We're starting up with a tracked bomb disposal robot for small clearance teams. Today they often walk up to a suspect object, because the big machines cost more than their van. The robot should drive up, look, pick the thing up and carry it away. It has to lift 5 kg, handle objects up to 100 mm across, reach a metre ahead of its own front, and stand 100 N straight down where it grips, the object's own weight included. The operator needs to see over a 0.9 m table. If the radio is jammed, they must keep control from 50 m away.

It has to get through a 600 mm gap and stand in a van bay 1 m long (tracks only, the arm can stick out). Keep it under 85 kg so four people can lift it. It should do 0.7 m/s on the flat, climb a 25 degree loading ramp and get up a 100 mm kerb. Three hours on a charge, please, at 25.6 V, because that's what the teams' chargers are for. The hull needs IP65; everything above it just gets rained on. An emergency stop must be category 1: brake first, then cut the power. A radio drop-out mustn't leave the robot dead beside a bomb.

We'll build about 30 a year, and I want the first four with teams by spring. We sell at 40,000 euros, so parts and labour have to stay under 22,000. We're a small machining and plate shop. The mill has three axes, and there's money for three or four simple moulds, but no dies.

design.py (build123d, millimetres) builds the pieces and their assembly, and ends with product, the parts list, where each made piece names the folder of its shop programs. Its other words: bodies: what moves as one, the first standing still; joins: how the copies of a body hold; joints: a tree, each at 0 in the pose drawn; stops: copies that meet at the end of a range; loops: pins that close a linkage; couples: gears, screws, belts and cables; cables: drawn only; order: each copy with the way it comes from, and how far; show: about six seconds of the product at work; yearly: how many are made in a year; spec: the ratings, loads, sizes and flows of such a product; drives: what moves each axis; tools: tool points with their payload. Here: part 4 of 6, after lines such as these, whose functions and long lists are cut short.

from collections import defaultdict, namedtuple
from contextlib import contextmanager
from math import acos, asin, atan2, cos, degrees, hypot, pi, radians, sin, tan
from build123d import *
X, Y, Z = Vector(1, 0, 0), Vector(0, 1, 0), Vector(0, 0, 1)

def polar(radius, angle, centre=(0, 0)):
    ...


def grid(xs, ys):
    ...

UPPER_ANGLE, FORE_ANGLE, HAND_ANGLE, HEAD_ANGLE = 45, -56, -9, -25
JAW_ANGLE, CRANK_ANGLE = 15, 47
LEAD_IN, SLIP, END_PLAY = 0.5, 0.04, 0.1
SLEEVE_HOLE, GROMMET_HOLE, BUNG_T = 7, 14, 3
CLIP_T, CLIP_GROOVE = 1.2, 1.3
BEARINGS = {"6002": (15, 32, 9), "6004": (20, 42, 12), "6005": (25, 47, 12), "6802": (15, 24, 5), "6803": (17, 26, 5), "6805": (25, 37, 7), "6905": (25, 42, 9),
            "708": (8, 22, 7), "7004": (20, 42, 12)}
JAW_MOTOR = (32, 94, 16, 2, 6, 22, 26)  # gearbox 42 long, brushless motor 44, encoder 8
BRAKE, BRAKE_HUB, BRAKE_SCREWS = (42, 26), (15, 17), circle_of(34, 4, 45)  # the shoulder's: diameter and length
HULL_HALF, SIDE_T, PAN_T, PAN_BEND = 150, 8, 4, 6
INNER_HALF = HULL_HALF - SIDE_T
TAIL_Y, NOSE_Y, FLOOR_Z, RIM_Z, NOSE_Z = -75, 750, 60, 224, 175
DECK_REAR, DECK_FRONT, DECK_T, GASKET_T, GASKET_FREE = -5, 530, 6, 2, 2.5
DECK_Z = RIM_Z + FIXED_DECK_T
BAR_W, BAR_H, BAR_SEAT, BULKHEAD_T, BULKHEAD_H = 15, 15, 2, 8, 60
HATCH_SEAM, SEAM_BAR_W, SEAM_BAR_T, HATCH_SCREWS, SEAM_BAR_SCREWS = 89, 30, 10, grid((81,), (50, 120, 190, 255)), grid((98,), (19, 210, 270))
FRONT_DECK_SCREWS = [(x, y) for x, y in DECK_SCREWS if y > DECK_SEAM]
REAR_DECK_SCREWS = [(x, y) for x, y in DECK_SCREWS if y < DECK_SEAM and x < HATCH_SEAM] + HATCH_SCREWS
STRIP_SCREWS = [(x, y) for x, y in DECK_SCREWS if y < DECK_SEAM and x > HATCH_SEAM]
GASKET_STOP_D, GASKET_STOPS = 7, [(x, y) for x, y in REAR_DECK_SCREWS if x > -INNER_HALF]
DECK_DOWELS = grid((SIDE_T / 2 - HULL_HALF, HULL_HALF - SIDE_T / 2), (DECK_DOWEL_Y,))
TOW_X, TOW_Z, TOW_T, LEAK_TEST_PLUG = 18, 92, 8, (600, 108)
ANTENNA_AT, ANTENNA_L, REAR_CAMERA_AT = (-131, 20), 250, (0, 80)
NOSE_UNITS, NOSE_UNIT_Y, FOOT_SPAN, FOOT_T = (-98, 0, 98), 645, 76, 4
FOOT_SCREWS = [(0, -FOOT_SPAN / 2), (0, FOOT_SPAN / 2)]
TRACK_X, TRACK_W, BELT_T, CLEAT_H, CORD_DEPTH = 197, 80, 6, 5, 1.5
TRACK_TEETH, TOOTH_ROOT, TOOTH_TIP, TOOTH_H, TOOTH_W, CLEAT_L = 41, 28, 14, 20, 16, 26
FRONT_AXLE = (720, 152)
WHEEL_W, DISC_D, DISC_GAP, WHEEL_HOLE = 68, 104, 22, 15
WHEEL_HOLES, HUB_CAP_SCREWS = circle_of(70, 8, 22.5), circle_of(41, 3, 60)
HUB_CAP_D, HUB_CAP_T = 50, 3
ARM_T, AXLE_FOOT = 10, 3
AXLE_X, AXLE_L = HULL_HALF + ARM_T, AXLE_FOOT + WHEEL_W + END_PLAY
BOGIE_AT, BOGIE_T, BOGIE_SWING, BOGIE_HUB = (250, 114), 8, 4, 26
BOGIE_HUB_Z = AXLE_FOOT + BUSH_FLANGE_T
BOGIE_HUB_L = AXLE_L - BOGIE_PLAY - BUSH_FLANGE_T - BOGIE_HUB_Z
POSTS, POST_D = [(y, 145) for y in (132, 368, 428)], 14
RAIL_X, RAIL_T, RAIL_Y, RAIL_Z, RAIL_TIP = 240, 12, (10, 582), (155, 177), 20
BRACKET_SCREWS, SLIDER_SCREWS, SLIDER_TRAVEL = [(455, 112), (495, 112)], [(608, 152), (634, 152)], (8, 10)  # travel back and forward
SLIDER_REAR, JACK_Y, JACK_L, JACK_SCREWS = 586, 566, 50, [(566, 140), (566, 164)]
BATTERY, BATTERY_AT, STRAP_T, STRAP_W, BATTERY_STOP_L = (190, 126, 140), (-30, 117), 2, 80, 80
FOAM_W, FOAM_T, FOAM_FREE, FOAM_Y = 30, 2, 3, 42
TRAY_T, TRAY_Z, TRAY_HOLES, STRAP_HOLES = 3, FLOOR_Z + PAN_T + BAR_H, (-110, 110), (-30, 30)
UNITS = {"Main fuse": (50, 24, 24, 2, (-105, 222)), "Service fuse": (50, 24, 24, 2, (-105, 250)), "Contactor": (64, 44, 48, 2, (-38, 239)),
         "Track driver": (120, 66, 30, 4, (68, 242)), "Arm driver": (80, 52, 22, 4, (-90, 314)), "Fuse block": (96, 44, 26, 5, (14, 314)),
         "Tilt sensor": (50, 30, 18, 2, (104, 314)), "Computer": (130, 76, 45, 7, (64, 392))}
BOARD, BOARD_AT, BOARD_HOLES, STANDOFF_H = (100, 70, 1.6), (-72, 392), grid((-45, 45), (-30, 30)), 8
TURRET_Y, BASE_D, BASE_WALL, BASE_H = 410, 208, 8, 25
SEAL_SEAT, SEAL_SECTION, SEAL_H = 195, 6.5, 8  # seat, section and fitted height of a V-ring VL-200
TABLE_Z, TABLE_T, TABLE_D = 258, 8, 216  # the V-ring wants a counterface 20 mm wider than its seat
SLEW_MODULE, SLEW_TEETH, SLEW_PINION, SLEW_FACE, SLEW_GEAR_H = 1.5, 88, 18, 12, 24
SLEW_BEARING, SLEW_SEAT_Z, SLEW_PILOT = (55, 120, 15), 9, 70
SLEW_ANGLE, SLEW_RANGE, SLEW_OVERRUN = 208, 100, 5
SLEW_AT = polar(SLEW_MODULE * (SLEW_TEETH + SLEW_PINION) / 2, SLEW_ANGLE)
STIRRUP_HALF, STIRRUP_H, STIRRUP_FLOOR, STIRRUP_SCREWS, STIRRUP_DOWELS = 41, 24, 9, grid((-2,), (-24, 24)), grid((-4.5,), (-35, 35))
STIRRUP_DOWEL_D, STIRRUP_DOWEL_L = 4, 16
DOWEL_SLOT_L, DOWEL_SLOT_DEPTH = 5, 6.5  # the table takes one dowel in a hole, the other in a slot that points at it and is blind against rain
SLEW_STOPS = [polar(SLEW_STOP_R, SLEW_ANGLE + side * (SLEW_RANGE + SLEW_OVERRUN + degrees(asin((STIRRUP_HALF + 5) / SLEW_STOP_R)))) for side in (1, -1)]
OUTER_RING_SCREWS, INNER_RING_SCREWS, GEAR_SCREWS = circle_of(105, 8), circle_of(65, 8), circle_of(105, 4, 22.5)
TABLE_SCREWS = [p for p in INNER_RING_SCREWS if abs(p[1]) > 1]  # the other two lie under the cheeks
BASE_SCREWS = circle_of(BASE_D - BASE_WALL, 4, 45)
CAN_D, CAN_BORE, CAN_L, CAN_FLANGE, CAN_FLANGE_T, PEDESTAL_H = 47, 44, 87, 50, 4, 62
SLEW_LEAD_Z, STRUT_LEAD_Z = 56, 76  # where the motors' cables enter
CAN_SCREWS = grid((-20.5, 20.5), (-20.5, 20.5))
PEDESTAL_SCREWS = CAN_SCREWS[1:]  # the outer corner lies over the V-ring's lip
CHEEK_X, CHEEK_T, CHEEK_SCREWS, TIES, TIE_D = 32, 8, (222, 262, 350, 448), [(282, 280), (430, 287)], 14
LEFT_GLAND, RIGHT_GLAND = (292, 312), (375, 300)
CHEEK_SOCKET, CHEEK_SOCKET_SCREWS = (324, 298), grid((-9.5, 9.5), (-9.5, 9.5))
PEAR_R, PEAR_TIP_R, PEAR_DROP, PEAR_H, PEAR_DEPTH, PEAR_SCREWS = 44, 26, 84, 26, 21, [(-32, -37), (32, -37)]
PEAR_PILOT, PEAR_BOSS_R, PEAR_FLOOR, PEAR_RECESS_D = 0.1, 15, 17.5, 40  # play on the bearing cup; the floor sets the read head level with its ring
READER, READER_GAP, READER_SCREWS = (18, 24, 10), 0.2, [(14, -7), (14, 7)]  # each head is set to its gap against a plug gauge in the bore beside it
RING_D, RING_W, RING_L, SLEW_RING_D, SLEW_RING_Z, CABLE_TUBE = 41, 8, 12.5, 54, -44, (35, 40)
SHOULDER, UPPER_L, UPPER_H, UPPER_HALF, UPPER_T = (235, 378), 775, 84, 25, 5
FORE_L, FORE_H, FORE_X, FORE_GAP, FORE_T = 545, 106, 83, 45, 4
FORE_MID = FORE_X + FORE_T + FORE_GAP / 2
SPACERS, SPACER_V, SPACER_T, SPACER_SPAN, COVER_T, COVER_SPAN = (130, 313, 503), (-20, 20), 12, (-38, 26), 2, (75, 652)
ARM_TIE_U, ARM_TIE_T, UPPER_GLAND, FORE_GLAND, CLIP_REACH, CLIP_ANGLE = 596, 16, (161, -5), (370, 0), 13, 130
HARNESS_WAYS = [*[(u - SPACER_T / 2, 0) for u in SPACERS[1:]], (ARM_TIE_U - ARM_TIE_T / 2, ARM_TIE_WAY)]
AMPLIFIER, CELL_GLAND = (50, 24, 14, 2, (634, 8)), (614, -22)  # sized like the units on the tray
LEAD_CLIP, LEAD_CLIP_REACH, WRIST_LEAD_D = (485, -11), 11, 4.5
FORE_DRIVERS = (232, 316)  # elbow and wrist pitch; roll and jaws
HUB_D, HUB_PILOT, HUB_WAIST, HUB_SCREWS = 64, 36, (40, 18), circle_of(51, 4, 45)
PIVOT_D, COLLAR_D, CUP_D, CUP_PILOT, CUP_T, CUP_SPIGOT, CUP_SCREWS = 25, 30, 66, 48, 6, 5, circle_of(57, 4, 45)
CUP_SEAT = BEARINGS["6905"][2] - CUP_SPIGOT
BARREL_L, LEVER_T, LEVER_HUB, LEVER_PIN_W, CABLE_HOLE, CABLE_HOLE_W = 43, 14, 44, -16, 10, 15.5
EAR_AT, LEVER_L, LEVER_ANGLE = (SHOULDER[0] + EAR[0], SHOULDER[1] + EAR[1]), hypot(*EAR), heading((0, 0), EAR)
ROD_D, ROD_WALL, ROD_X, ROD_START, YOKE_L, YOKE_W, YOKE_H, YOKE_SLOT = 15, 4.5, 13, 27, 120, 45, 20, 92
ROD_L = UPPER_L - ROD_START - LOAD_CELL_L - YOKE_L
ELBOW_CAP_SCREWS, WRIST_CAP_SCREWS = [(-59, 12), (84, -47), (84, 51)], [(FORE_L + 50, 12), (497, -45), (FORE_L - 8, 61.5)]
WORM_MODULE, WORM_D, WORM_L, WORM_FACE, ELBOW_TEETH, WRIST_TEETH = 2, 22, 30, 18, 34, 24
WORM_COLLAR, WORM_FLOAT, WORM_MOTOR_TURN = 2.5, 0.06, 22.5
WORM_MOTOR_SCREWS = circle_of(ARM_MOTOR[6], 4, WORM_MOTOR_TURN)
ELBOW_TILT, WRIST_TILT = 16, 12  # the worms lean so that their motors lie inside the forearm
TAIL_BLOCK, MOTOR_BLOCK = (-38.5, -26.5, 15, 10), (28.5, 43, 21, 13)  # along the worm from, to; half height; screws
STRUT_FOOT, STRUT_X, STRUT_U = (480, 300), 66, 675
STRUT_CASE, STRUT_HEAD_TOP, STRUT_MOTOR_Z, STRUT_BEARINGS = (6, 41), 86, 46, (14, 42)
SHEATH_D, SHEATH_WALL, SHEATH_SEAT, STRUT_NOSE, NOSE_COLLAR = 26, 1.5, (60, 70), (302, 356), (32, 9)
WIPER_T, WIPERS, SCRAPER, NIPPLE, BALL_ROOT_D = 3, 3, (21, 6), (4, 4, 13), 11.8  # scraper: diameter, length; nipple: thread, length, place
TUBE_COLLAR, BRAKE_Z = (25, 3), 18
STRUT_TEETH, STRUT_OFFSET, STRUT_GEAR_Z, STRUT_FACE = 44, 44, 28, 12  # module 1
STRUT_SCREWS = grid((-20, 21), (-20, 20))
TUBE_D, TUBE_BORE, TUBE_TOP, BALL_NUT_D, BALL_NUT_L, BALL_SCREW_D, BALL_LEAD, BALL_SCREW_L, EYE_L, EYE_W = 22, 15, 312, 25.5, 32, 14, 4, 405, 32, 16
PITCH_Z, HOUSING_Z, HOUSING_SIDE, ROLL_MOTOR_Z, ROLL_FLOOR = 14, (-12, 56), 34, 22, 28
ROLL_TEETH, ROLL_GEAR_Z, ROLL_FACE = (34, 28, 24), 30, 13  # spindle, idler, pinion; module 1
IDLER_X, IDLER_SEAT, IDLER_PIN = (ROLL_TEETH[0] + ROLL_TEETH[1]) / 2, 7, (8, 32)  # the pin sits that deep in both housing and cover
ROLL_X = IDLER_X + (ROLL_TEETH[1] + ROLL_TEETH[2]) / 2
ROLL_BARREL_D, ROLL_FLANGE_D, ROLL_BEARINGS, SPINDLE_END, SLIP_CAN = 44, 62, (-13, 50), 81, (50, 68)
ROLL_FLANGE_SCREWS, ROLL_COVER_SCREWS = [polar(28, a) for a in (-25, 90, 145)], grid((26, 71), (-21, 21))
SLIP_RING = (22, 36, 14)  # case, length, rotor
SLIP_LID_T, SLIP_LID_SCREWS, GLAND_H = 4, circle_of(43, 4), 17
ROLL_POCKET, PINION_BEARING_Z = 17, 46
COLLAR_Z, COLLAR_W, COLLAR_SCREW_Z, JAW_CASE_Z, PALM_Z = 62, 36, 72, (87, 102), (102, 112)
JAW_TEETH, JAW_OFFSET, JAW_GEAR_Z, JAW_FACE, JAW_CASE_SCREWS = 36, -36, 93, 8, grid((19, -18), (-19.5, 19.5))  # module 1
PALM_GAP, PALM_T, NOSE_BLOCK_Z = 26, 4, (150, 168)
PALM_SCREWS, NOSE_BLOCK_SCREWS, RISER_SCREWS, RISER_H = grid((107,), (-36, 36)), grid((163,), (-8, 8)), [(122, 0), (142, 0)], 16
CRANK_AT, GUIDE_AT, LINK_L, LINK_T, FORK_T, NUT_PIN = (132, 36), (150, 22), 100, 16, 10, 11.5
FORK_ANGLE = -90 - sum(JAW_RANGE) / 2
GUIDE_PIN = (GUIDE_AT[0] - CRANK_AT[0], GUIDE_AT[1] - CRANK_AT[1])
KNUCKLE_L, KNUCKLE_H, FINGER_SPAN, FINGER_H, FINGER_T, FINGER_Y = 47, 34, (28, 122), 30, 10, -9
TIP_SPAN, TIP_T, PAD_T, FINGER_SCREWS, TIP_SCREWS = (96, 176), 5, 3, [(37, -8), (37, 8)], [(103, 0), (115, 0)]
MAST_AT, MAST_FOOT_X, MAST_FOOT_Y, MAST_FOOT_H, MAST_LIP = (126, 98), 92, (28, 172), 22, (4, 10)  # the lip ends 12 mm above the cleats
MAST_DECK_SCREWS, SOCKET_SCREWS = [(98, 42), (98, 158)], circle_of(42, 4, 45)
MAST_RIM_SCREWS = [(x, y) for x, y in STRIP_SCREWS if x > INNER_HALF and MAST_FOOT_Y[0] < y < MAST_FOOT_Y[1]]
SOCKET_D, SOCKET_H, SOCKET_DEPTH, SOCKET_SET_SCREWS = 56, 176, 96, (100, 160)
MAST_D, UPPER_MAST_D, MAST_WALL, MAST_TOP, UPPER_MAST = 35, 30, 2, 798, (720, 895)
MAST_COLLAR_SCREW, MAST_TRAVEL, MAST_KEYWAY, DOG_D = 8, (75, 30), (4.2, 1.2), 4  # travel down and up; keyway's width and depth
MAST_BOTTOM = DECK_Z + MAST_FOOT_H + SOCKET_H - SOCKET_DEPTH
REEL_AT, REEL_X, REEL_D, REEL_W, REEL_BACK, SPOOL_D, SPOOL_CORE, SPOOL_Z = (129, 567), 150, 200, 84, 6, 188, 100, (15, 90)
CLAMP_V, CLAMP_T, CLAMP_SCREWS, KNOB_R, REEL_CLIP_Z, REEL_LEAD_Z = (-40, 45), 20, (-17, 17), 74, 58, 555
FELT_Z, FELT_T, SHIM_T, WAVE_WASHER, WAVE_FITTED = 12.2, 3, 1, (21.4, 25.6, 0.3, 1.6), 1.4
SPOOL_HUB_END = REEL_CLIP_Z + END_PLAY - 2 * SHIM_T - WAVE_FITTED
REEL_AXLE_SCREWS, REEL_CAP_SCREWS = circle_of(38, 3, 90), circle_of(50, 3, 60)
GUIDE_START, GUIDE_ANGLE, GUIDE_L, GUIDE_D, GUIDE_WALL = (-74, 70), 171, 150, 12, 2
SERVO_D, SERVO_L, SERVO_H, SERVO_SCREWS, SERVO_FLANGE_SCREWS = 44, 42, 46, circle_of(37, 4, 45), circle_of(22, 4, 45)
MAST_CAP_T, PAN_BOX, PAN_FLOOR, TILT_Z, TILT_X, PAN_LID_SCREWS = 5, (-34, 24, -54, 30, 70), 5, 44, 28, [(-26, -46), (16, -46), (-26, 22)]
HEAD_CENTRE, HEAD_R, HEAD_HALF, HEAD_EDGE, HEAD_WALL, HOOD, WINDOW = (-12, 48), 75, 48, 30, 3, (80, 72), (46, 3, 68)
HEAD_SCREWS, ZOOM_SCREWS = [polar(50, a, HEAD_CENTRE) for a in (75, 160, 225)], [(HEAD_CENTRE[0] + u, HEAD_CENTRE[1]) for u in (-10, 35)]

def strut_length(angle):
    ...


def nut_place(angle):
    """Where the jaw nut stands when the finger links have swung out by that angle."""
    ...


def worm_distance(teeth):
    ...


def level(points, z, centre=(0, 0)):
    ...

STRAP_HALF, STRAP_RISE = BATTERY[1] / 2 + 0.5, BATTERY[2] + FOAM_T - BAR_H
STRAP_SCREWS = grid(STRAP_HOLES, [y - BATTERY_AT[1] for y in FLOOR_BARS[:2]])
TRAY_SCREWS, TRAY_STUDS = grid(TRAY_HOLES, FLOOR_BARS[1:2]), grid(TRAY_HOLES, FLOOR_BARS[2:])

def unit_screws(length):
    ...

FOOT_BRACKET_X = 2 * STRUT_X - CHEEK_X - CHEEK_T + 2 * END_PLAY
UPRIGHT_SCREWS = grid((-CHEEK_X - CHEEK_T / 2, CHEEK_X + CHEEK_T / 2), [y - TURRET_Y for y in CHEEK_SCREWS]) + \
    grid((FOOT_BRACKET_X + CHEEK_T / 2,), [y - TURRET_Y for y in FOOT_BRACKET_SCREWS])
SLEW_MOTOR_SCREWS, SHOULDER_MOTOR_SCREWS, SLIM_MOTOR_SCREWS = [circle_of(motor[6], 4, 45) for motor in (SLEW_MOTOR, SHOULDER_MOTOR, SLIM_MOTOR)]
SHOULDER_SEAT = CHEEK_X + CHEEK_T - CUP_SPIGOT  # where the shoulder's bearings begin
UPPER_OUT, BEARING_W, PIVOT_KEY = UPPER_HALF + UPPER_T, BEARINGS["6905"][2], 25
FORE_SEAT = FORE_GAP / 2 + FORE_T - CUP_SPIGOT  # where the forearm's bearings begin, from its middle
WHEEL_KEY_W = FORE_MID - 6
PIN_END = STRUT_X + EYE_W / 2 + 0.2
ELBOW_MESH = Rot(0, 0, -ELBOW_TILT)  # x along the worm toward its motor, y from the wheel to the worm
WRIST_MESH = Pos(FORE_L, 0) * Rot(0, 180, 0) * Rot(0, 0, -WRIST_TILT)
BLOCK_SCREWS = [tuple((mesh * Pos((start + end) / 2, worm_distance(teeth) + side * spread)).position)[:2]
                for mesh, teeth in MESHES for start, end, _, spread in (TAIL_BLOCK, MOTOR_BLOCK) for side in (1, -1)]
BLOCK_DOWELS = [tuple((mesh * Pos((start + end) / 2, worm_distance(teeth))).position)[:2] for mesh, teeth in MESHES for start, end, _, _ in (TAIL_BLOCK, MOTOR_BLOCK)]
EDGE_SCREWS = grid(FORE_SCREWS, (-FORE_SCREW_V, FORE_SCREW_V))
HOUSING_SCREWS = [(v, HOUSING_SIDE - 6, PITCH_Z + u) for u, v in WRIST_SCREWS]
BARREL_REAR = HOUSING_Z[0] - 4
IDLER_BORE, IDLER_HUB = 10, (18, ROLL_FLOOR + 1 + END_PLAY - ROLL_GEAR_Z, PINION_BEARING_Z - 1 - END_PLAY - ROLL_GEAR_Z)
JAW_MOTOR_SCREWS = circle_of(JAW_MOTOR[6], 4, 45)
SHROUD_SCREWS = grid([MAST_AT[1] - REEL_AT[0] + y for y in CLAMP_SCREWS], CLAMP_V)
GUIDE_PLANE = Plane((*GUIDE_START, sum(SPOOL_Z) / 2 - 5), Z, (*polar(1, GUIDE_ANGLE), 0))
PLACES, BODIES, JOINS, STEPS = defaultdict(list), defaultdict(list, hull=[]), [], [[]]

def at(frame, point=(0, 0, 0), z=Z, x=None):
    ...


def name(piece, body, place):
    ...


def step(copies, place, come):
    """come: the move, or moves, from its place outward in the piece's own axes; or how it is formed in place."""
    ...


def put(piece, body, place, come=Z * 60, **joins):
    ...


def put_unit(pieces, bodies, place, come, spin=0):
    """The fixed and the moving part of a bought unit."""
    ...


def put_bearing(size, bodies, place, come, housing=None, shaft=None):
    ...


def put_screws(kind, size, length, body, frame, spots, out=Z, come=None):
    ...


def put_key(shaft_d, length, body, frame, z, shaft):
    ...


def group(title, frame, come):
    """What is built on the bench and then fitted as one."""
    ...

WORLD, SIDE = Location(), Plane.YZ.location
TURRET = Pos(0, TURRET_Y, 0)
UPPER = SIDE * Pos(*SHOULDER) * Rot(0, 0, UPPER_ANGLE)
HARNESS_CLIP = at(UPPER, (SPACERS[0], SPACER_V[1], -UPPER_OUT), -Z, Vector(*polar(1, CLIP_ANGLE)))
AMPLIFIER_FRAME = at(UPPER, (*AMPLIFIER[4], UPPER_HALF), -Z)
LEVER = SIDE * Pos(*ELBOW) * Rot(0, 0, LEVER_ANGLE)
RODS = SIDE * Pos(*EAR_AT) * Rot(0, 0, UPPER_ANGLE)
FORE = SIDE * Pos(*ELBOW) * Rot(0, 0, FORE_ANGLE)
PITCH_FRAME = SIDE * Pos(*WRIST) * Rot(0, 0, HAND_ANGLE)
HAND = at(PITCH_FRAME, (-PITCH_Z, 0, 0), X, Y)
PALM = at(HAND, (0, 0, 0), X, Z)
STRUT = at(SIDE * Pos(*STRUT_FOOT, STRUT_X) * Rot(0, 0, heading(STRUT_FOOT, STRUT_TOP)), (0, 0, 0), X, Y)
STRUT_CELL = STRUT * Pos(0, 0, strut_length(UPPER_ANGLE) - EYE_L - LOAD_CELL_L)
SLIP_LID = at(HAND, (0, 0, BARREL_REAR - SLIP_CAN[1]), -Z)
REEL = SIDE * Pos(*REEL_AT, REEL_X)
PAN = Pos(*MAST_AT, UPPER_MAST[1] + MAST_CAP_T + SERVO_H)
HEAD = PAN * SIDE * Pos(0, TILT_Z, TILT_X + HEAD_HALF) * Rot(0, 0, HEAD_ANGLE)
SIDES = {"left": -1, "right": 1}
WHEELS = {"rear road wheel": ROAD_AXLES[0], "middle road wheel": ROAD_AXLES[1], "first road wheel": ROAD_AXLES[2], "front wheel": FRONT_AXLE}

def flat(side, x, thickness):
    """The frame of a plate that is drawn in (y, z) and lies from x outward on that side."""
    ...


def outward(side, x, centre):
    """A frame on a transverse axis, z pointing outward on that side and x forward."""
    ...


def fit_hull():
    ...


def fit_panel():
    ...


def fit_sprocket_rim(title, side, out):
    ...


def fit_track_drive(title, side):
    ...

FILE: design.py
def fit_wheel(wheel, carrier, frame, tyre_name, path):
    middle, width = frame * Pos(0, 0, AXLE_FOOT + WHEEL_W / 2), BEARINGS["6002"][2]
    with group(wheel, WORLD, path):
        disc_copy = put("Wheel", wheel, middle)
        for out in (1, -1):
            put(tyre_name, wheel, at(middle, (0, 0, out * DISC_GAP / 2), Z * out), glue=disc_copy)
        rings = [put_bearing("6002", (wheel, carrier), at(middle, (0, 0, out * (WHEEL_W / 2 - width)), Z * out), Z * 20, disc_copy)[1] for out in (1, -1)]
        put("Hub cap", wheel, middle * Pos(0, 0, WHEEL_W / 2))
        put_screws("Button", 3, 10, wheel, middle, level(HUB_CAP_SCREWS, WHEEL_W / 2 + HUB_CAP_T))
        put("Axle", carrier, frame, Z * -80, press=rings)
    put("Flange bolt", carrier, frame * Pos(0, 0, AXLE_L), Z * 90)


def fit_running_gear(title, side):
    bogie, pivot = f"{title} bogie", outward(side, HULL_HALF, BOGIE_AT)
    on_side = lambda points, x: [(side * x, *p) for p in points]
    put("Wheel bracket", "hull", flat(side, HULL_HALF, ARM_T), Z * side * 30)
    put_screws("Button", 8, 16, "hull", WORLD, on_side(BRACKET_SCREWS, INNER_HALF), X * -side)
    put_screws("Button", 8, 10, "hull", WORLD, on_side([LEAK_TEST_PLUG], HULL_HALF), X * side)
    put("Tension slider", "hull", flat(side, HULL_HALF, ARM_T), Z * side * 30)
    put_screws("Button", 8, 20, "hull", WORLD, on_side(SLIDER_SCREWS, AXLE_X), X * side)
    put("Jack block", "hull", flat(side, HULL_HALF, RAIL_T), Z * side * 30)
    put_screws("Button", 5, 20, "hull", WORLD, on_side(JACK_SCREWS, HULL_HALF + RAIL_T), X * side)
    jack = at(WORLD, (side * (HULL_HALF + RAIL_T / 2), SLIDER_REAR, FRONT_AXLE[1]), -Y, Z)
    with group(f"{title} jack", jack, Z * 32):
        put("Jack screw", "hull", jack * Pos(0, 0, JACK_L))
        put("Jam nut", "hull", jack * Pos(0, 0, SLIDER_REAR - JACK_Y + 7), Z * -36)
    with group(bogie, pivot, Z * 100):
        rocker = put("Bogie", bogie, flat(side, AXLE_X - BOGIE_T, BOGIE_T) * Pos(*BOGIE_AT))
        hub = put("Bogie hub", bogie, pivot * Pos(0, 0, BOGIE_HUB_Z), weld=rocker)
        put("Bush 15", bogie, at(pivot, (0, 0, BOGIE_HUB_Z), -Z), press=hub)
        put("Bush 15", bogie, pivot * Pos(0, 0, BOGIE_HUB_Z + BOGIE_HUB_L), press=hub)
        put("Axle", "hull", pivot, Z * -80)
    put("Flange bolt", "hull", pivot * Pos(0, 0, AXLE_L), Z * 90)
    # The endless track slides sideways on to the sprocket while the outer rim and all wheels are still off. Each wheel then enters the loop clear of the guide teeth,
    # and is brought astride them before its bolt goes in; last, the jack screw tensions the track.
    out = X * side * 100
    with group(f"{title} belt", WORLD, out):
        cord = put("Track cord", "hull", SIDE * Pos(0, 0, side * TRACK_X))
        put("Track", "hull", SIDE * Pos(0, 0, side * TRACK_X), Z * 100, overmould=cord)
    fit_sprocket_rim(title, side, 1)
    fit_wheel(f"{title} front wheel", "hull", outward(side, AXLE_X, FRONT_AXLE), "Front tyre", [X * side * 2.5, Vector(0, -106, -28), Vector(0, -114, -8), out])
    for wheel, carrier, shift in (("rear road wheel", bogie, -4), ("middle road wheel", bogie, 4), ("first road wheel", "hull", -4)):
        fit_wheel(f"{title} {wheel}", carrier, outward(side, AXLE_X, WHEELS[wheel]), "Road tyre", [X * side, Vector(0, shift, TOOTH_H + 3), out])
    for post in POSTS:
        put("Rail post", "hull", outward(side, HULL_HALF, post), Z * 100)
    put("Side rail", "hull", flat(side, RAIL_X, RAIL_T), Z * side * 30)
    put_screws("Cap", 8, 110, "hull", WORLD, on_side(POSTS, RAIL_X + RAIL_T), X * side)
    for y, out in zip(RAIL_Y, (-Y, Y)):
        tip = at(WORLD, (side * (RAIL_X + RAIL_T / 2), y, sum(RAIL_Z) / 2), X, out)
        put("Rail tip", "hull", tip, X * 30)
        put_screws("Cap", 4, 20, "hull", tip, [(RAIL_TIP - 8, 0, 0)], X)


def fit_unit(piece, body, place, sizes=None):
    put(piece, body, place)
    put_screws("Cap", 3, 6, body, place, level(unit_screws((sizes or UNITS[piece])[0]), 3))


def fit_electrics():
    tray = Pos(0, 0, TRAY_Z + TRAY_T)
    step([name("Tray stud", "hull", tray * Pos(*p)) for p in level(TRAY_STUDS, 0.5)], tray, Z * 20)
    with group("electronics", WORLD, [Y * -14, Z * 60, Y * -157, Z * 150]):
        put("Electronics tray", "hull", Pos(0, 0, TRAY_Z))
        for piece, (*_, place) in UNITS.items():
            fit_unit(piece, "hull", tray * Pos(*place))
        step([name("Board spacer", "hull", tray * Pos(*p)) for p in level(BOARD_HOLES, 0, BOARD_AT)], tray, Z * 30)
        put("Power board", "hull", tray * Pos(*BOARD_AT, STANDOFF_H))
        put_screws("Cap", 3, 12, "hull", tray, level(BOARD_HOLES, STANDOFF_H + BOARD[2], BOARD_AT))
    put_screws("Cap", 4, 10, "hull", tray, level(TRAY_SCREWS, 0))


def fit_reader(body, place):
    put("Encoder reader", body, place, Z * 12)
    put_screws("Cap", 3, 10, body, place, level(READER_SCREWS, READER[2] - 4))


def fit_deck():
    under, top = Pos(0, 0, RIM_Z), Pos(0, 0, DECK_Z)
    for p, title in zip(DECK_DOWELS, SIDES):
        put("Deck dowel", "hull", at(top, (*p, 0), -Z), Z * -20, press=f"{title.capitalize()} hull side-1")
    with group("mast deck", WORLD, Z * 60):
        put("Seam bar", "hull", under)
        strip = put("Mast deck", "hull", under)
        put_screws("Button", 4, 16, "hull", top, level(SEAM_BAR_SCREWS, 0))
        for layer in (2, 1):
            put("Mast bung", "hull", top * Pos(*MAST_AT, -layer * BUNG_T), Z * 10, glue=strip)
    with group("deck", WORLD, Z * 60):
        put("Deck", "hull", under)
        put("Slew gear", "hull", top * TURRET)
        put_screws("Cap", 6, 16, "hull", under * TURRET, level(GEAR_SCREWS, 0), -Z)
        put_screws("Cap", 6, 10, "hull", top * TURRET, level(SLEW_STOPS, 0))
        put("Turret base", "hull", top * TURRET)
        put_screws("Cap", 4, 16, "hull", under * TURRET, level(BASE_SCREWS, 0), -Z)
        fit_reader("hull", at(under * TURRET, (SLEW_RING_D / 2 + READER_GAP, 0, 0), -Z))
    put_screws("Button", 4, 16, "hull", top, level([p for p in FRONT_DECK_SCREWS + STRIP_SCREWS if p not in MAST_RIM_SCREWS], 0))
    seat_frame = top * TURRET * Pos(0, 0, SLEW_SEAT_Z)
    put_unit(("Slewing outer ring", "Slewing inner ring"), ("hull", "turret"), seat_frame, Z * 40)
    put_screws("Cap", 5, 16, "hull", seat_frame, level(OUTER_RING_SCREWS, SLEW_BEARING[2] - 5.4))
    put("Turret seal", "hull", TURRET * Pos(0, 0, TABLE_Z - SEAL_H), Z * 20, press="Turret base-1")


def meshed(direction, teeth, mate_teeth, mate_turn=0):
    """How far a gear is turned to mesh with a mate, from which it lies in that direction."""
    return direction + 180 + 180 / teeth + (direction - mate_turn) * mate_teeth / teeth


def fit_can(body, place):
    put("Motor can", body, place, Z * 100)
    put_screws("Cap", 3, 10, body, place, level(CAN_SCREWS, CAN_FLANGE_T), Z, Z * 100)


def fit_turret():
    table = TURRET * Pos(0, 0, TABLE_Z)
    motor, spin = table * Pos(*SLEW_AT), meshed(SLEW_ANGLE, SLEW_PINION, SLEW_TEETH)
    radial = motor * Rot(0, 0, SLEW_ANGLE)
    with group("cable tube", table, Z * 60):
        tube = put("Cable tube", "turret", table)
        for layer in (2, 1):
            put("Turret bung", "turret", table * Pos(0, 0, TABLE_T - layer * BUNG_T), Z * 10, glue=tube)
        put("Slew encoder ring", "turret", table * Pos(0, 0, SLEW_RING_Z), Z * -20, glue=tube)
    with group("turret", table, Z * 60):
        put("Turret table", "turret", table)
        _, shaft = put_unit(("Slew motor", "Slew motor shaft"), ("turret", "slew pinion"), at(radial, (0, 0, TABLE_T), -Z), Z * -40, SLEW_ANGLE - spin)
        put_screws("Flat", 3, 14, "turret", radial, level(SLEW_MOTOR_SCREWS, 0), -Z)
        pedestal = put("Motor pedestal", "turret", motor * Pos(0, 0, TABLE_T), Z * 130)
        put("Sleeve grommet 5", "turret", at(motor, (0, CAN_FLANGE / 2, TABLE_T + SLEW_LEAD_Z), Y), Z * 8, glue=pedestal)
        put_screws("Flat", 3, 14, "turret", motor, level(PEDESTAL_SCREWS, 0), -Z)
        fit_can("turret", motor * Pos(0, 0, TABLE_T + PEDESTAL_H))
        with group("slew pinion", motor, Z * -40):
            pinion = put("Slew pinion", "slew pinion", motor * Pos(0, 0, DECK_Z + SLEW_GEAR_H - SLEW_FACE - TABLE_Z) * Rot(0, 0, spin), glue=shaft)
            put_bearing("6803", ("turret", "slew pinion"), motor, Z * 20, shaft=pinion)
        with group("stirrup", radial, Z * -30):
            stirrup = put("Pinion stirrup", "turret", radial)
            put("Bush 16", "turret", radial * Pos(0, 0, STIRRUP_FLOOR - STIRRUP_H - END_PLAY), Z * 30, press=stirrup)
            for p, tip in zip(STIRRUP_DOWELS, (TABLE_T, DOWEL_SLOT_DEPTH - LEAD_IN)):
                put("Stirrup dowel", "turret", radial * Pos(*p, tip - STIRRUP_DOWEL_L), Z * 20, press=stirrup)
        put_screws("Cap", 5, 25, "turret", radial, level(STIRRUP_SCREWS, 6 - STIRRUP_H), -Z)
        for (title, side), gland in zip(SIDES.items(), (LEFT_GLAND, RIGHT_GLAND)):
            cheek = put(f"{title.capitalize()} cheek", "turret", flat(side, CHEEK_X, CHEEK_T), Y * 200)
            put("Grommet 8", "turret", outward(side, CHEEK_X + CHEEK_T, gland), Z * 20, snap=cheek)
        put("Bush 10", "turret", outward(1, CHEEK_X + CHEEK_T, STRUT_FOOT), Z * 20, press=cheek)
        bracket = put("Strut bracket", "turret", flat(1, FOOT_BRACKET_X, CHEEK_T), Y * 60)
        put("Bush 10", "turret", outward(-1, -FOOT_BRACKET_X, STRUT_FOOT), Z * 20, press=bracket)
        put_screws("Flat", 5, 20, "turret", table, level(UPRIGHT_SCREWS, 0), -Z)
        socket = outward(-1, CHEEK_X + CHEEK_T, CHEEK_SOCKET)
        put("Tool socket", "turret", socket, Z * 30)
        put_screws("Button", 3, 8, "turret", socket, level(CHEEK_SOCKET_SCREWS, 2))
    put_screws("Cap", 5, 20, "turret", table, level(TABLE_SCREWS, TABLE_T))
    for tie in TIES:
        put("Turret tie", "turret", outward(1, -CHEEK_X, tie), X * -120 if tie[0] < TURRET_Y else Y * 100)
    put_screws("Button", 8, 80, "turret", SIDE, level(TIES, -CHEEK_X - CHEEK_T), -Z)


def fit_cup(piece, body, place, ring=None):
    cup = put(piece, body, place, Z * 30, press=ring or [])
    put_screws("Button", 4, 10, body, place, level(CUP_SCREWS, CUP_T))
    return cup


def fit_upper_arm():
    arm, elbow = "upper arm", UPPER * Pos(UPPER_L, 0)
    with group(arm, UPPER, X * 200):
        plates = [put("Right arm plate", arm, UPPER * Pos(0, 0, UPPER_HALF)), "Left arm plate-1"]
        barrel = put("Elbow barrel", arm, elbow * Pos(0, 0, UPPER_OUT))
        put_screws("Button", 4, 12, arm, elbow, level(CUP_SCREWS, UPPER_HALF), -Z)
        put_bearing("6905", (arm, "elbow shaft"), elbow * Pos(0, 0, UPPER_HALF), Z * -20, barrel)
        put("Sleeve grommet 2.5", arm, UPPER * Pos(*CELL_GLAND, UPPER_OUT), Z * 10, glue=plates[0])
        fit_unit("Load amplifier", arm, AMPLIFIER_FRAME, AMPLIFIER)
        put("Shoulder hub", arm, UPPER, Z * -30)
        webs = [put("Arm spacer", arm, at(UPPER, (u, 0, 0), X, Y), Y * -30) for u in SPACERS]
        webs.append(put("Arm tie", arm, at(UPPER, (ARM_TIE_U, 0, 0), X, Y), Y * -30))
        for web, place in zip(webs[1:], HARNESS_WAYS):
            put("Grommet 8", arm, at(UPPER, (*place, 0), -X), Z * 20, snap=web)
        covers = [at(UPPER, (0, v, 0), out, X) for v, out in zip(SPACER_SPAN, (-Y, Y))]
        for cover, side in zip(covers, (-1, 1)):
            put("Arm cover", arm, cover, Y * side * 70, glue=plates)
        plate = put("Left arm plate", arm, UPPER * Pos(0, 0, -UPPER_OUT), Z * -30)
        put("Grommet 5", arm, at(UPPER, (*UPPER_GLAND, -UPPER_OUT), -Z), Z * 20, snap=plate)
        put("Harness clip", arm, HARNESS_CLIP, Z * 20)
        for side in (1, -1):
            clipped = lambda p: side < 0 and p == (SPACERS[0], SPACER_V[1])
            put_screws("Flat", 5, 16, arm, UPPER, level(HUB_SCREWS, side * UPPER_OUT), Z * side)
            put_screws("Button", 5, 16, arm, UPPER, [(*p, side * UPPER_OUT - 1.2 * clipped(p)) for p in grid(SPACERS, SPACER_V)], Z * side)
            put_screws("Button", 8, 16, arm, UPPER, [(ARM_TIE_U, 0, side * UPPER_OUT)], Z * side)
        for cover in covers:
            put_screws("Button", 4, 8, arm, cover, [(u, 0, COVER_T) for u in (*SPACERS, ARM_TIE_U)])
    with group("shoulder shaft", UPPER, Z * 130):
        shaft = put("Shoulder shaft", arm, UPPER)
        put_key(PIVOT_D, PIVOT_KEY, arm, UPPER, 0, shaft)
    put("Shoulder spacer", arm, at(UPPER, (0, 0, -UPPER_OUT), -Z), Z * 40)
    rings = {side: put_bearing("6905", ("turret", arm), outward(side, SHOULDER_SEAT, SHOULDER), Z * 40, shaft=shaft)[0] for side in (1, -1)}
    put("Circlip 25", arm, UPPER * Pos(0, 0, SHOULDER_SEAT + BEARING_W), "opened")
    fit_cup("Bearing cap", "turret", outward(1, CHEEK_X + CHEEK_T, SHOULDER), rings[1])
    fit_cup("Bearing cup", "turret", outward(-1, CHEEK_X + CHEEK_T, SHOULDER), rings[-1])
    put("Encoder ring", arm, outward(-1, SHOULDER_SEAT + BEARING_W, SHOULDER), Z * 30, glue=shaft)
    put("Circlip 25", arm, outward(-1, SHOULDER_SEAT + BEARING_W + RING_L, SHOULDER), "opened")
    cover = at(WORLD, (-CHEEK_X - CHEEK_T, *SHOULDER), -X, -Y)
    with group("shoulder cover", cover, Z * 40):
        put("Shoulder cover", "turret", cover)
        fit_reader("turret", at(cover, (0, -RING_D / 2 - READER_GAP, PEAR_FLOOR), -Z, -Y))
    put_screws("Cap", 4, 30, "turret", cover, level(PEAR_SCREWS, PEAR_H - 3))


def fit_strut():
    motor, nut = STRUT * Pos(STRUT_OFFSET, 0), STRUT * Pos(0, 0, TUBE_TOP)
    spin, eye = meshed(0, STRUT_TEETH, STRUT_TEETH), at(STRUT, (0, 0, strut_length(UPPER_ANGLE)), Y, Z)
    with group("strut", STRUT, [Z * 30, X * -150]):
        head = put("Strut head", "strut", STRUT)
        put("Sleeve grommet 5", "strut", at(motor, (CAN_FLANGE / 2, 0, STRUT_LEAD_Z), X), Z * 8, glue=head)
        _, shaft = put_unit(("Shoulder motor", "Shoulder motor shaft"), ("strut", "strut pinion"), at(motor, (0, 0, STRUT_MOTOR_Z), -Z), Z * -100, -spin)
        put_screws("Flat", 3, 10, "strut", motor, level(SHOULDER_MOTOR_SCREWS, STRUT_CASE[1]), -Z)
        fit_can("strut", motor * Pos(0, 0, STRUT_HEAD_TOP))
        tube = put("Strut tube", "strut tube", STRUT, Z * -320)
        put_bearing("6004", ("strut", "strut tube"), STRUT * Pos(0, 0, STRUT_BEARINGS[1]), Z * -60, head, tube)
        put_key(20, 10, "strut tube", STRUT, STRUT_GEAR_Z + STRUT_FACE / 2, tube)
        put("Strut gear", "strut tube", STRUT * Pos(0, 0, STRUT_GEAR_Z), Z * -40)
        put("Strut pinion", "strut pinion", motor * Pos(0, 0, STRUT_GEAR_Z) * Rot(0, 0, spin), Z * -40, glue=shaft)
        outer, _ = put_bearing("7004", ("strut", "strut tube"), STRUT * Pos(0, 0, STRUT_BEARINGS[0]), Z * -30, shaft=tube)
        put("Circlip 20", "strut tube", STRUT * Pos(0, 0, STRUT_BEARINGS[0] - CLIP_T), "opened")
        with group("strut case", STRUT, Z * -50):
            case = put("Strut case", "strut", STRUT, press=outer)
            put_unit(("Shoulder brake", "Shoulder brake hub"), ("strut", "strut pinion"), motor * Pos(0, 0, BRAKE_Z), Z * -40, spin)
            put_screws("Flat", 3, 14, "strut", motor, level(BRAKE_SCREWS, STRUT_GEAR_Z - 2))
        put("Strut tail cap", "strut", STRUT, Z * -20, press=case)
        put("Strut sheath", "strut", STRUT, Z * 280, glue=head)
        put_screws("Cap", 4, 45, "strut", STRUT, level(STRUT_SCREWS, STRUT_CASE[0]), -Z)
        unit = [name("Ball nut", "strut tube", nut), name("Ball screw", "strut screw", STRUT_CELL)]
        step(unit, STRUT, Z * 220)
        JOINS.append([unit[0], tube, "glue"])
        put("Thread scraper", "strut tube", nut * Pos(0, 0, BALL_NUT_L), Z * 230, press=unit[0])
        put("Grease nipple", "strut tube", at(nut, (BALL_NUT_D / 2 - 0.2, 0, NIPPLE[2]), X), Z * 10)
        with group("strut nose", STRUT, Z * 300):
            nose = put("Strut nose", "strut", STRUT)
            for k in range(WIPERS):
                put("Screw wiper", "strut", STRUT * Pos(0, 0, STRUT_NOSE[1] - 2 - k * WIPER_T), Z * -60, glue=nose)
        for side in (1, -1):
            put_screws("Set", 3, 3, "strut", STRUT, [(side * (SHEATH_D / 2 + 3), 0, STRUT_NOSE[0] + NOSE_COLLAR[1] / 2)], X * side)
        cell = put("Load cell", "strut screw", STRUT_CELL, Z * 30, glue=unit[1])
        put("Strut eye", "strut screw", eye, X * 30, glue=cell)
    for side in (1, -1):
        put("Trunnion screw", "strut", at(STRUT, (0, side * (CAN_FLANGE / 2 + 10), 0), Y * side), Z * 25)
    put("Strut pin", "upper arm", UPPER * Pos(STRUT_U, 0), Z * -120)
    put("Circlip 20", "upper arm", UPPER * Pos(STRUT_U, 0, UPPER_OUT), "opened")
    put("Large washer", "upper arm", UPPER * Pos(STRUT_U, 0, PIN_END))
    put_screws("Button", 6, 16, "upper arm", UPPER, [(STRUT_U, 0, PIN_END + 1.6)])


def worm_frame(mesh, teeth):
    """z along the worm toward its motor, x toward the wheel."""
    return at(FORE * Pos(0, 0, FORE_MID) * mesh, (0, worm_distance(teeth), 0), X, -Y)


def fit_worm(title, mesh, teeth, wheel_turn):
    """wheel_turn: how far the wheel's keyway is turned from the line of centres. Gives its two blocks."""
    worm, frame, spin = f"{title} worm", worm_frame(mesh, teeth), wheel_turn * teeth
    face = at(frame, (0, 0, MOTOR_BLOCK[1]), -Z) * Rot(0, 0, 45 - WORM_MOTOR_TURN)
    motor_end, tail_end = frame * Pos(0, 0, MOTOR_BLOCK[0]), at(frame, (0, 0, TAIL_BLOCK[1]), -Z)
    thrust = lambda place, come: put_unit(("Thrust bearing", "Thrust bearing washer"), ("forearm", worm), place, come)
    with group(worm, frame, X * -80):
        block = put("Worm motor block", "forearm", frame)
        put("Needle bearing", "forearm", motor_end, Z * 30, press=block)
        put_unit((f"{title.capitalize()} motor", f"{title.capitalize()} motor shaft"), ("forearm", worm), face, Z * -40, WORM_MOTOR_TURN - 45 - spin)
        put_screws("Flat", 3, 20, "forearm", frame, level(WORM_MOTOR_SCREWS, MOTOR_BLOCK[0]), -Z)
        thrust(motor_end, Z * -30)
        put("Worm", worm, frame * Rot(0, 0, spin), Z * -40)
        thrust(tail_end, Z * 30)
        with group(f"{worm} tail", tail_end, Z * 20):
            tail = put("Worm tail block", "forearm", frame)
            put("Needle bearing", "forearm", tail_end, Z * 30, press=tail)
    return [tail, block]

def fit_forearm():
    arm, left, right = "forearm", FORE_X, FORE_X + FORE_GAP + 2 * FORE_T
    pivots = (("elbow shaft", "Elbow", LEVER, 0), ("wrist", "Wrist", PITCH_FRAME, FORE_L))

    def fasten(w, out):
        for p, block in zip(level(BLOCK_DOWELS, w), blocks):
            put("Block dowel", arm, at(FORE, p, -out), Z * -20, press=block)
        put_screws("Button", 4, 8, arm, FORE, level(EDGE_SCREWS, w), out)
        put_screws("Button", 5, 10, arm, FORE, level(BLOCK_SCREWS, w), out)
        put_screws("Tapping", 2.9, 13, arm, FORE, level(ELBOW_CAP_SCREWS + WRIST_CAP_SCREWS, w), out)

    with group("level lever", UPPER, X * 120):
        lever = put("Level lever", "elbow shaft", LEVER)
        for side in (1, -1):
            put("Bush 8", "elbow shaft", at(LEVER, (LEVER_L, 0, side * LEVER_T / 2), Z * side), Z * 20, press=lever)
    with group(arm, FORE, Z * 130):
        plate = put("Left forearm plate", arm, FORE * Pos(0, 0, left))
        put("Grommet 4", arm, at(FORE, (*FORE_GLAND, left), -Z), Z * 20, snap=plate)
        for body, title, frame, u in pivots:
            cup = fit_cup("Bearing cup", arm, at(FORE, (u, 0, left), -Z))
            _, inner = put_bearing("6905", (arm, body), frame * Pos(0, 0, left - CUP_SEAT), Z * 70, cup)
            shaft = put(f"{title} shaft", body, frame, Z * -90, press=inner)
            put_key(PIVOT_D, PIVOT_KEY, body, frame, WHEEL_KEY_W, shaft)
            put(f"{title} wheel", body, frame * Pos(0, 0, FORE_MID), Z * 70)
            put("Encoder ring", body, frame * Pos(0, 0, FORE_MID + WORM_FACE / 2), glue=shaft)
        blocks = fit_worm("elbow", ELBOW_MESH, ELBOW_TEETH, LEVER_ANGLE - FORE_ANGLE + ELBOW_TILT - 90)
        blocks += fit_worm("wrist", WRIST_MESH, WRIST_TEETH, FORE_ANGLE + WRIST_TILT + 90 - HAND_ANGLE)
        for u in FORE_DRIVERS:
            fit_unit("Arm driver", arm, FORE * Pos(u, 0, left + FORE_T))
        for out in (Y, -Y):
            put("Forearm channel", arm, at(FORE, Z * FORE_MID + out * (FORE_H / 2), -out, X), Z * -40)
        put("Elbow end cover", arm, FORE * Pos(0, 0, FORE_MID))
        put("Wrist end cover", arm, FORE * Pos(0, 0, FORE_MID))
        fasten(left, -Z)
        put("Lead clip", arm, at(FORE, (*LEAD_CLIP, left), -Z, Y), Z * 20)
        put_screws("Button", 4, 6, arm, FORE, [(*LEAD_CLIP, left - 2)], -Z)
        with group("right forearm plate", FORE, Z * 40):
            put("Right forearm plate", arm, FORE * Pos(0, 0, right - FORE_T))
            for u in (0, FORE_L):
                fit_reader(arm, at(FORE, (u, -RING_D / 2 - READER_GAP, right - FORE_T), -Z, -Y))
        fasten(right, Z)
        for body, title, frame, u in pivots:
            outer, _ = put_bearing("6905", (arm, body), frame * Pos(0, 0, FORE_MID + FORE_SEAT), Z * 30, shaft=f"{title} shaft-1")
            put("Circlip 25", body, frame * Pos(0, 0, FORE_MID + FORE_SEAT + BEARING_W), "opened")
            fit_cup("Bearing cap", arm, FORE * Pos(u, 0, right), outer)
    JOINS.append(["Bearing 6905 inner ring-1", "Elbow shaft-1", "press"])
    put("Lever pin", "elbow shaft", at(LEVER, (20, 0, LEVER_PIN_W), -X), Z * 50, press=lever)
    outer, _ = put_bearing("6905", ("upper arm", "elbow shaft"), at(LEVER, (0, 0, -UPPER_HALF), -Z), Z * 30, shaft="Elbow shaft-1")
    put("Circlip 25", "elbow shaft", at(LEVER, (0, 0, -UPPER_HALF - BEARING_W), -Z), "opened")
    fit_cup("Bearing cap", "upper arm", at(UPPER, (UPPER_L, 0, -UPPER_OUT), -Z), outer)


def fit_level_rods():
    yoke = RODS * Pos(UPPER_L, 0)
    with group("level rods", RODS, Y * 80):
        put("Rod yoke", "rods", yoke)
        for w in (-ROD_X, ROD_X):
            rod = at(RODS, (0, 0, w), X, Y)
            put("Load cell", "rods", rod * Pos(0, 0, ROD_START + ROD_L), Z * -30)
            put("Level rod", "rods", rod * Pos(0, 0, ROD_START), Z * -30)
            put_unit(("Rod end", "Rod end ball"), ("rods", "turret"), RODS * Pos(0, 0, w), X * -30)
    for place in (RODS * Pos(0, 0, -CHEEK_X), RODS * Pos(0, 0, ROD_X + 6)):
        put("Rod spacer", "turret", place, Y * 40)
    put("Middle rod spacer", "turret", RODS * Pos(0, 0, 6 - ROD_X), Y * 40)
    put("Ear screw", "turret", at(RODS, (0, 0, -CHEEK_X - CHEEK_T), -Z), Z * 95)
    put("Lock nut M6", "turret", RODS * Pos(0, 0, CHEEK_X + CHEEK_T), Z * 20)
    put("Yoke screw", "rods", at(yoke, (0, 0, -YOKE_W / 2), -Z), Z * 70)
    put("Lock nut M6", "rods", yoke * Pos(0, 0, YOKE_W / 2), Z * 15)


def fit_wrist():
    rear, front = HOUSING_Z
    motor = HAND * Pos(ROLL_X, 0)
    idler_turn = meshed(0, ROLL_TEETH[1], ROLL_TEETH[0])
    spin = meshed(0, ROLL_TEETH[2], ROLL_TEETH[1], idler_turn)
    housing = put("Wrist housing", "wrist", HAND, Y * -40)
    put("Sleeve grommet 4", "wrist", at(motor, (0, CAN_FLANGE / 2, 0), Y), Z * 8, glue=housing)
    put_screws("Cap", 5, 16, "wrist", HAND, HOUSING_SCREWS, -Y)
    put_unit(("Roll motor", "Roll motor shaft"), ("wrist", "roll pinion"), motor * Pos(0, 0, ROLL_MOTOR_Z), Z * -70, spin)
    put_screws("Flat", 3, 12, "wrist", motor, level(SLIM_MOTOR_SCREWS, ROLL_FLOOR))
    with group("roll barrel", HAND, Z * -110):
        spindle = put("Roll spindle", "gripper", HAND)
        for z, come in zip(ROLL_BEARINGS, (Z * -20, Z * 50)):
            put_bearing("6805", ("wrist", "gripper"), HAND * Pos(0, 0, z), come, shaft=spindle)
        put("Roll barrel", "wrist", HAND, Z * 110)
        _, rotor = put_unit(("Slip ring case", "Slip ring rotor"), ("wrist", "gripper"), HAND * Pos(0, 0, BARREL_REAR), Z * -30)
        JOINS.append([rotor, spindle, "glue"])
        put("Slip ring can", "wrist", HAND, Z * -60)
        put_screws("Set", 4, 12, "wrist", HAND, [(-SLIP_RING[0] / 2 - 12, 0, BARREL_REAR - SLIP_RING[1] / 2)], -X)
    put_screws("Cap", 3, 16, "wrist", HAND, level(ROLL_FLANGE_SCREWS, BARREL_REAR - 6), -Z, Z * -100)
    put("Slip ring lid", "wrist", SLIP_LID, Z * 30)
    put_screws("Button", 3, 12, "wrist", SLIP_LID, level(SLIP_LID_SCREWS, SLIP_LID_T))
    put("Wrist gland", "wrist", SLIP_LID * Pos(0, 0, SLIP_LID_T), Z * 20)
    fit_can("wrist", at(motor, (0, 0, rear), -Z))
    with group("roll idler", HAND, [X * 6.5, Z * 40]):
        place = HAND * Pos(IDLER_X, 0, ROLL_GEAR_Z) * Rot(0, 0, idler_turn)
        idler = put("Roll idler", "roll idler", place)
        for z, out in zip(IDLER_HUB[1:], (-Z, Z)):
            put("Bush 8", "roll idler", at(place, (0, 0, z), out), Z * 20, press=idler)
    pin = put("Idler pin", "wrist", HAND * Pos(IDLER_X, 0, ROLL_FLOOR - IDLER_SEAT), Z * 50, press=housing)
    with group("roll pinion", motor, Z * 40):
        pinion = put("Roll pinion", "roll pinion", motor * Pos(0, 0, ROLL_GEAR_Z) * Rot(0, 0, spin), glue="Roll motor shaft-1")
        put_bearing("6802", ("wrist", "roll pinion"), motor * Pos(0, 0, PINION_BEARING_Z), Z * 20, shaft=pinion)
    put("Wrist cover", "wrist", HAND * Pos(0, 0, front), Z * 40, press=pin)
    put_screws("Button", 3, 8, "wrist", HAND, level(ROLL_COVER_SCREWS, front + 3))


def finger_frame(side):
    return PALM * Rot(0 if side > 0 else 180, 0, 0)


def fit_link_pin(body, frame, point):
    put("Link pin", body, frame * Pos(*point, KNUCKLE_H / 2), Z * 40)
    put("E-clip", body, frame * Pos(*point, -KNUCKLE_H / 2 - 0.75) * Rot(0, 0, 20), X * 8)


def fit_gripper():
    hand, motor, spin = "gripper", HAND * Pos(JAW_OFFSET, 0), meshed(180, JAW_TEETH, JAW_TEETH)
    with group(hand, HAND, Z * 40):
        block = put("Palm block", hand, HAND)
        put("Bush 8", hand, HAND * Pos(0, 0, PALM_Z[1]), press=block)
        with group("jaw screw", HAND, Z * 40):
            screw = put("Jaw screw", "jaw screw", HAND)
            nut_frame = HAND * Pos(0, 0, nut_place(JAW_ANGLE))
            nut = put("Jaw nut", "jaw nut", nut_frame)
            for y in (-NUT_PIN, NUT_PIN):
                put("Fork pin", "jaw nut", at(nut_frame, (-12, y, 0), X), Z * 30, press=nut)
            outer, _ = put_bearing("708", (hand, "jaw screw"), HAND * Pos(0, 0, NOSE_BLOCK_Z[0]), Z * 20, shaft=screw)
            put("Nose block", hand, HAND, press=outer)
        put_key(JAW_MOTOR[4], 6, "jaw screw", HAND, JAW_GEAR_Z + JAW_FACE / 2, screw)
        put("Jaw gear", "jaw screw", HAND * Pos(0, 0, JAW_GEAR_Z), Z * -20, glue=screw)
        for title, side in SIDES.items():
            frame = finger_frame(-side)
            put("Finger crank", f"{title} crank", frame * Pos(*CRANK_AT) * Rot(0, 0, JAW_ANGLE), Vector(*polar(-30, FORK_ANGLE)))
            put("Finger link", f"{title} link", frame * Pos(*GUIDE_AT) * Rot(0, 0, JAW_ANGLE))
        for side in (1, -1):
            plate = finger_frame(side) * Pos(0, 0, PALM_GAP / 2)
            if side > 0:
                with group("gripper camera", plate, Z * 40):
                    put("Palm plate", hand, plate)
                    put("Camera riser", hand, plate * Pos(0, 0, PALM_T))
                    put("Gripper camera", hand, plate * Pos(0, 0, PALM_T + RISER_H))
                    put_screws("Flat", 4, 25, hand, plate, level(RISER_SCREWS, 0), -Z)
            else:
                put("Palm plate", hand, plate)
            put_screws("Button", 5, 12, hand, plate, level(PALM_SCREWS, PALM_T))
            put_screws("Button", 4, 10, hand, plate, level(NOSE_BLOCK_SCREWS, PALM_T))
        for title, side in SIDES.items():
            frame, finger = finger_frame(-side), f"{title} finger"
            knuckle = frame * Pos(*polar(LINK_L, JAW_ANGLE, CRANK_AT))
            blade = at(knuckle, (0, FINGER_Y, 0), -Y, X)
            with group(finger, knuckle, X * 60):
                put("Knuckle", finger, knuckle)
                put("Finger", finger, blade)
                put_screws("Button", 5, 20, finger, blade, level(FINGER_SCREWS, FINGER_T))
                tip = put("Finger tip", finger, blade * Pos(0, 0, FINGER_T))
                put_screws("Button", 4, 14, finger, blade, level(TIP_SCREWS, 0), -Z)
                for rubber in ("Heel pad", "Finger pad"):
                    put(rubber, finger, blade * Pos(0, 0, FINGER_T + TIP_T), glue=tip)
            for body, place, point in ((hand, frame, CRANK_AT), (hand, frame, GUIDE_AT), (finger, knuckle, (0, 0)), (finger, knuckle, GUIDE_PIN)):
                fit_link_pin(body, place, point)
        put("Jaw motor guard", hand, motor * Pos(0, 0, PALM_Z[1]), X * -40)
        _, shaft = put_unit(("Jaw motor", "Jaw motor shaft"), (hand, "jaw pinion"), at(motor, (0, 0, PALM_Z[1] + 2), -Z), Z * -60, -spin)
        put_screws("Flat", 3, 16, hand, motor, level(JAW_MOTOR_SCREWS, PALM_Z[0]), -Z)
        put("Jaw gear", "jaw pinion", motor * Pos(0, 0, JAW_GEAR_Z) * Rot(0, 0, spin), Z * -20, glue=shaft)
        collar = put("Gripper collar", hand, HAND, Z * -30)
        for side in (1, -1):
            put("Sleeve grommet 3", hand, at(HAND, (0, side * COLLAR_W / 2, JAW_CASE_Z[0] - 3), Y * side), Z * 10, glue=collar)
        put_screws("Cap", 4, 25, hand, HAND, level(JAW_CASE_SCREWS, JAW_CASE_Z[0]), -Z)
    for side in (1, -1):
        put_screws("Button", 5, 12, hand, HAND, [(0, side * COLLAR_W / 2, COLLAR_SCREW_Z)], Y * side)


def fit_mast():
    mast, socket = Pos(*MAST_AT), Pos(*MAST_AT, DECK_Z + MAST_FOOT_H)
    with group("mast foot", WORLD, Z * 60):
        put("Mast foot", "hull", Pos(0, 0, DECK_Z))
        put("Mast socket", "hull", socket)
        put_screws("Flat", 5, 35, "hull", mast, level(SOCKET_SCREWS, DECK_Z), -Z)
    put_screws("Cap", 5, 40, "hull", WORLD, level(MAST_DECK_SCREWS, DECK_Z + MAST_FOOT_H))
    put_screws("Cap", 4, 40, "hull", WORLD, level(MAST_RIM_SCREWS, DECK_Z + MAST_FOOT_H))
    lower = put("Lower mast", "hull", mast * Pos(0, 0, MAST_BOTTOM), Z * 120)
    put("Sleeve grommet 4", "hull", at(mast, (0, MAST_D / 2 - 0.4, REEL_LEAD_Z), Y), Z * 8, glue=lower)
    put_screws("Set", 6, 10, "hull", socket, [(-MAST_D / 2 - 10, 0, z) for z in SOCKET_SET_SCREWS], -X)
    spool = REEL * Rot(0, 0, CRANK_ANGLE)
    with group("reel", WORLD, Z * 360):
        shroud = put("Reel shroud", "hull", REEL)
        guide = put("Cable guide", "hull", REEL * GUIDE_PLANE.location, glue=shroud)
        put("Guide sleeve", "hull", REEL * GUIDE_PLANE.offset(28).location, Z * GUIDE_L, glue=guide)
        axle = put("Reel axle", "hull", REEL, Z * 100)
        put_screws("Button", 4, 12, "hull", REEL, level(REEL_AXLE_SCREWS, 0), -Z)
        for v in CLAMP_V:
            put("Reel clamp", "hull", mast * Pos(0, 0, REEL_AT[1] + v), X * -30)
        put_screws("Button", 5, 12, "hull", REEL, level(SHROUD_SCREWS, REEL_BACK))
        put("Drag felt", "hull", REEL * Pos(0, 0, FELT_Z), Z * 100, glue=axle)
        with group("spool", REEL, Z * 100):
            put("Spool", "spool", spool)
            put("Reel knob", "spool", spool * Pos(KNOB_R, 0, SPOOL_Z[1] - 4))
            put_screws("Flat", 4, 12, "spool", spool, [(KNOB_R, 0, SPOOL_Z[1] - 8)], -Z)
            put("Control cable", "spool", spool, "wound")
        put("Shim ring", "hull", REEL * Pos(0, 0, SPOOL_HUB_END))
        put("Wave washer", "hull", REEL * Pos(0, 0, SPOOL_HUB_END + SHIM_T - (WAVE_WASHER[3] - WAVE_FITTED) / 2))
        put("Shim ring", "hull", REEL * Pos(0, 0, SPOOL_HUB_END + SHIM_T + WAVE_FITTED))
        put("Circlip 20", "hull", REEL * Pos(0, 0, REEL_CLIP_Z + END_PLAY), "opened")
        case, rotor = put_unit(("Slip ring case", "Slip ring rotor"), ("spool", "hull"), at(REEL, (0, 0, REEL_CLIP_Z + 5), -Z), Z * -50)
        JOINS.append([rotor, axle, "glue"])
        put("Reel cap", "spool", spool, glue=case)
        put_screws("Tapping", 2.9, 13, "spool", spool, level(REEL_CAP_SCREWS, SPOOL_Z[1] - 1))
    for v in CLAMP_V:
        put("Thumb screw", "hull", at(mast, (0, -MAST_D / 2 - 16, REEL_AT[1] + v), -Y), Z * 20)
    put("Mast collar", "hull", mast * Pos(0, 0, MAST_TOP))
    put_screws("Set", 6, 6, "hull", mast, [(0, -MAST_D / 2 - 6, MAST_TOP - MAST_COLLAR_SCREW)], -Y)
    tube = put("Upper mast", "hull", mast * Pos(0, 0, UPPER_MAST[0]) * Rot(0, 0, 90), Z * 120)
    for tip, z in ((MAST_D / 2 - MAST_WALL, -MAST_COLLAR_SCREW), (UPPER_MAST_D / 2 - MAST_KEYWAY[1] + END_PLAY, MAST_COLLAR_SCREW)):
        put("Dog screw", "hull", at(mast, (0, tip + 8, MAST_TOP + z), Y), Z * 20)
    put("Thumb screw", "hull", at(mast, (0, -UPPER_MAST_D / 2 - 16, MAST_TOP + MAST_COLLAR_SCREW), -Y), Z * 20)
    cap = mast * Pos(0, 0, UPPER_MAST[1])
    with group("pan drive", cap, Z * 40):
        put("Mast cap", "hull", cap, glue=tube)
        put_unit(("Servo case", "Servo flange"), ("hull", "pan box"), cap * Pos(0, 0, MAST_CAP_T), Z * 30)
        put_screws("Cap", 3, 10, "hull", cap, level(SERVO_SCREWS, 0), -Z)


def fit_camera_head():
    tilt = at(PAN, (TILT_X - SERVO_H, 0, TILT_Z), X, Y)
    put("Pan box", "pan box", PAN)
    put_screws("Cap", 3, 8, "pan box", PAN, level(SERVO_FLANGE_SCREWS, PAN_FLOOR))
    put_unit(("Servo case", "Servo flange"), ("pan box", "camera"), tilt, Z * 60, HEAD_ANGLE)
    put_screws("Cap", 3, 10, "pan box", tilt, level(SERVO_SCREWS, -5), -Z)
    put("Pan lid", "pan box", PAN * Pos(0, 0, PAN_BOX[4]))
    put_screws("Tapping", 2.9, 13, "pan box", PAN, level(PAN_LID_SCREWS, PAN_BOX[4] + 4))
    shell = put("Left head shell", "camera", HEAD)
    put_screws("Cap", 3, 12, "camera", HEAD, level(SERVO_FLANGE_SCREWS, 9 - HEAD_HALF))
    put("Zoom camera", "camera", HEAD)
    put_screws("Cap", 3, 10, "camera", HEAD, level(ZOOM_SCREWS, -30), -Z)
    put("Window", "camera", at(HEAD, (HEAD_CENTRE[0] + WINDOW[2], HEAD_CENTRE[1], 0), X, Z), X * 40, glue=shell)
    put("Right head shell", "camera", HEAD, glue=shell)
    put_screws("Tapping", 2.9, 13, "camera", HEAD, level(HEAD_SCREWS, 4))


def close_hull():
    """Last of all, once the leads of turret, arm and mast have been plugged in through the open hatch."""
    under, top, bay = Pos(0, 0, DECK_Z - DECK_T), Pos(0, 0, DECK_Z), Pos(*BATTERY_AT, TRAY_Z)
    put("Battery", "hull", bay * Pos(0, 0, -BAR_H), Z * 200)
    with group("battery strap", WORLD, [Z * 130, Y * -20, Z * 40]):
        strap = put("Battery strap", "hull", bay)
        for y in (-FOAM_Y, FOAM_Y):
            put("Battery pad", "hull", bay * Pos(0, y, STRAP_RISE - FOAM_FREE), Z * -140, glue=strap)
    put_screws("Cap", 4, 10, "hull", bay, level(STRAP_SCREWS, STRAP_T), Z, Z * 165)
    with group("deck gasket", WORLD, [Z * 18, Y * -320]):
        gasket = put("Deck gasket", "hull", Pos(0, 0, RIM_Z))
        for p in GASKET_STOPS:
            put("Gasket stop", "hull", Pos(*p, RIM_Z), Z * 10, glue=gasket)
    with group("rear deck", WORLD, [Z * 18, Y * -320]):
        deck = put("Rear deck", "hull", under)
        put("Sleeve grommet 4", "hull", top * Pos(*REAR_CAMERA_AT), Z * 10, glue=deck)
        put("Antenna", "hull", top * Pos(*ANTENNA_AT))
        put("Panel nut M12", "hull", at(under, (*ANTENNA_AT, 0), -Z))
        put("Driving camera", "hull", top * Pos(*REAR_CAMERA_AT) * Rot(0, 0, 180))
        put_screws("Button", 4, 10, "hull", top, level(FOOT_SCREWS, FOOT_T, REAR_CAMERA_AT))
    put_screws("Button", 4, 16, "hull", top, level(REAR_DECK_SCREWS, 0))


def fit_robot():
    fit_hull()
    fit_panel()
    for title, side in SIDES.items():
        fit_track_drive(title, side)
        fit_running_gear(title, side)
    for stage in (fit_electrics, fit_deck, fit_turret, fit_upper_arm, fit_strut, fit_forearm, fit_level_rods, fit_wrist, fit_gripper, fit_mast, fit_camera_head, close_hull):
        stage()


def copies(piece, shape):
    return [place * shape for place in PLACES[piece]]


fit_robot()


# ---------------------------------------------------------------- pieces
ALUMINIUM, SHEET, STRONG = "aluminium 6061-T6", "aluminium 5052-H32", "aluminium 7075-T6"
STEEL, MILD, STAINLESS, BRONZE, ACETAL = "steel C45", "mild steel S235", "stainless steel 303", "phosphor bronze", "acetal (POM)"
GREY, BLACK, RED, BROWN = "#767d84 paint", "#232427 anodised aluminium", "#b81c22 anodised aluminium", "#5e4138 plastic"
BRIGHT, BLACKENED, AMBER, TRACK_RUBBER = "anodised aluminium", "blackened steel", "#9c8252 plastic", "#7d6a48 rubber"
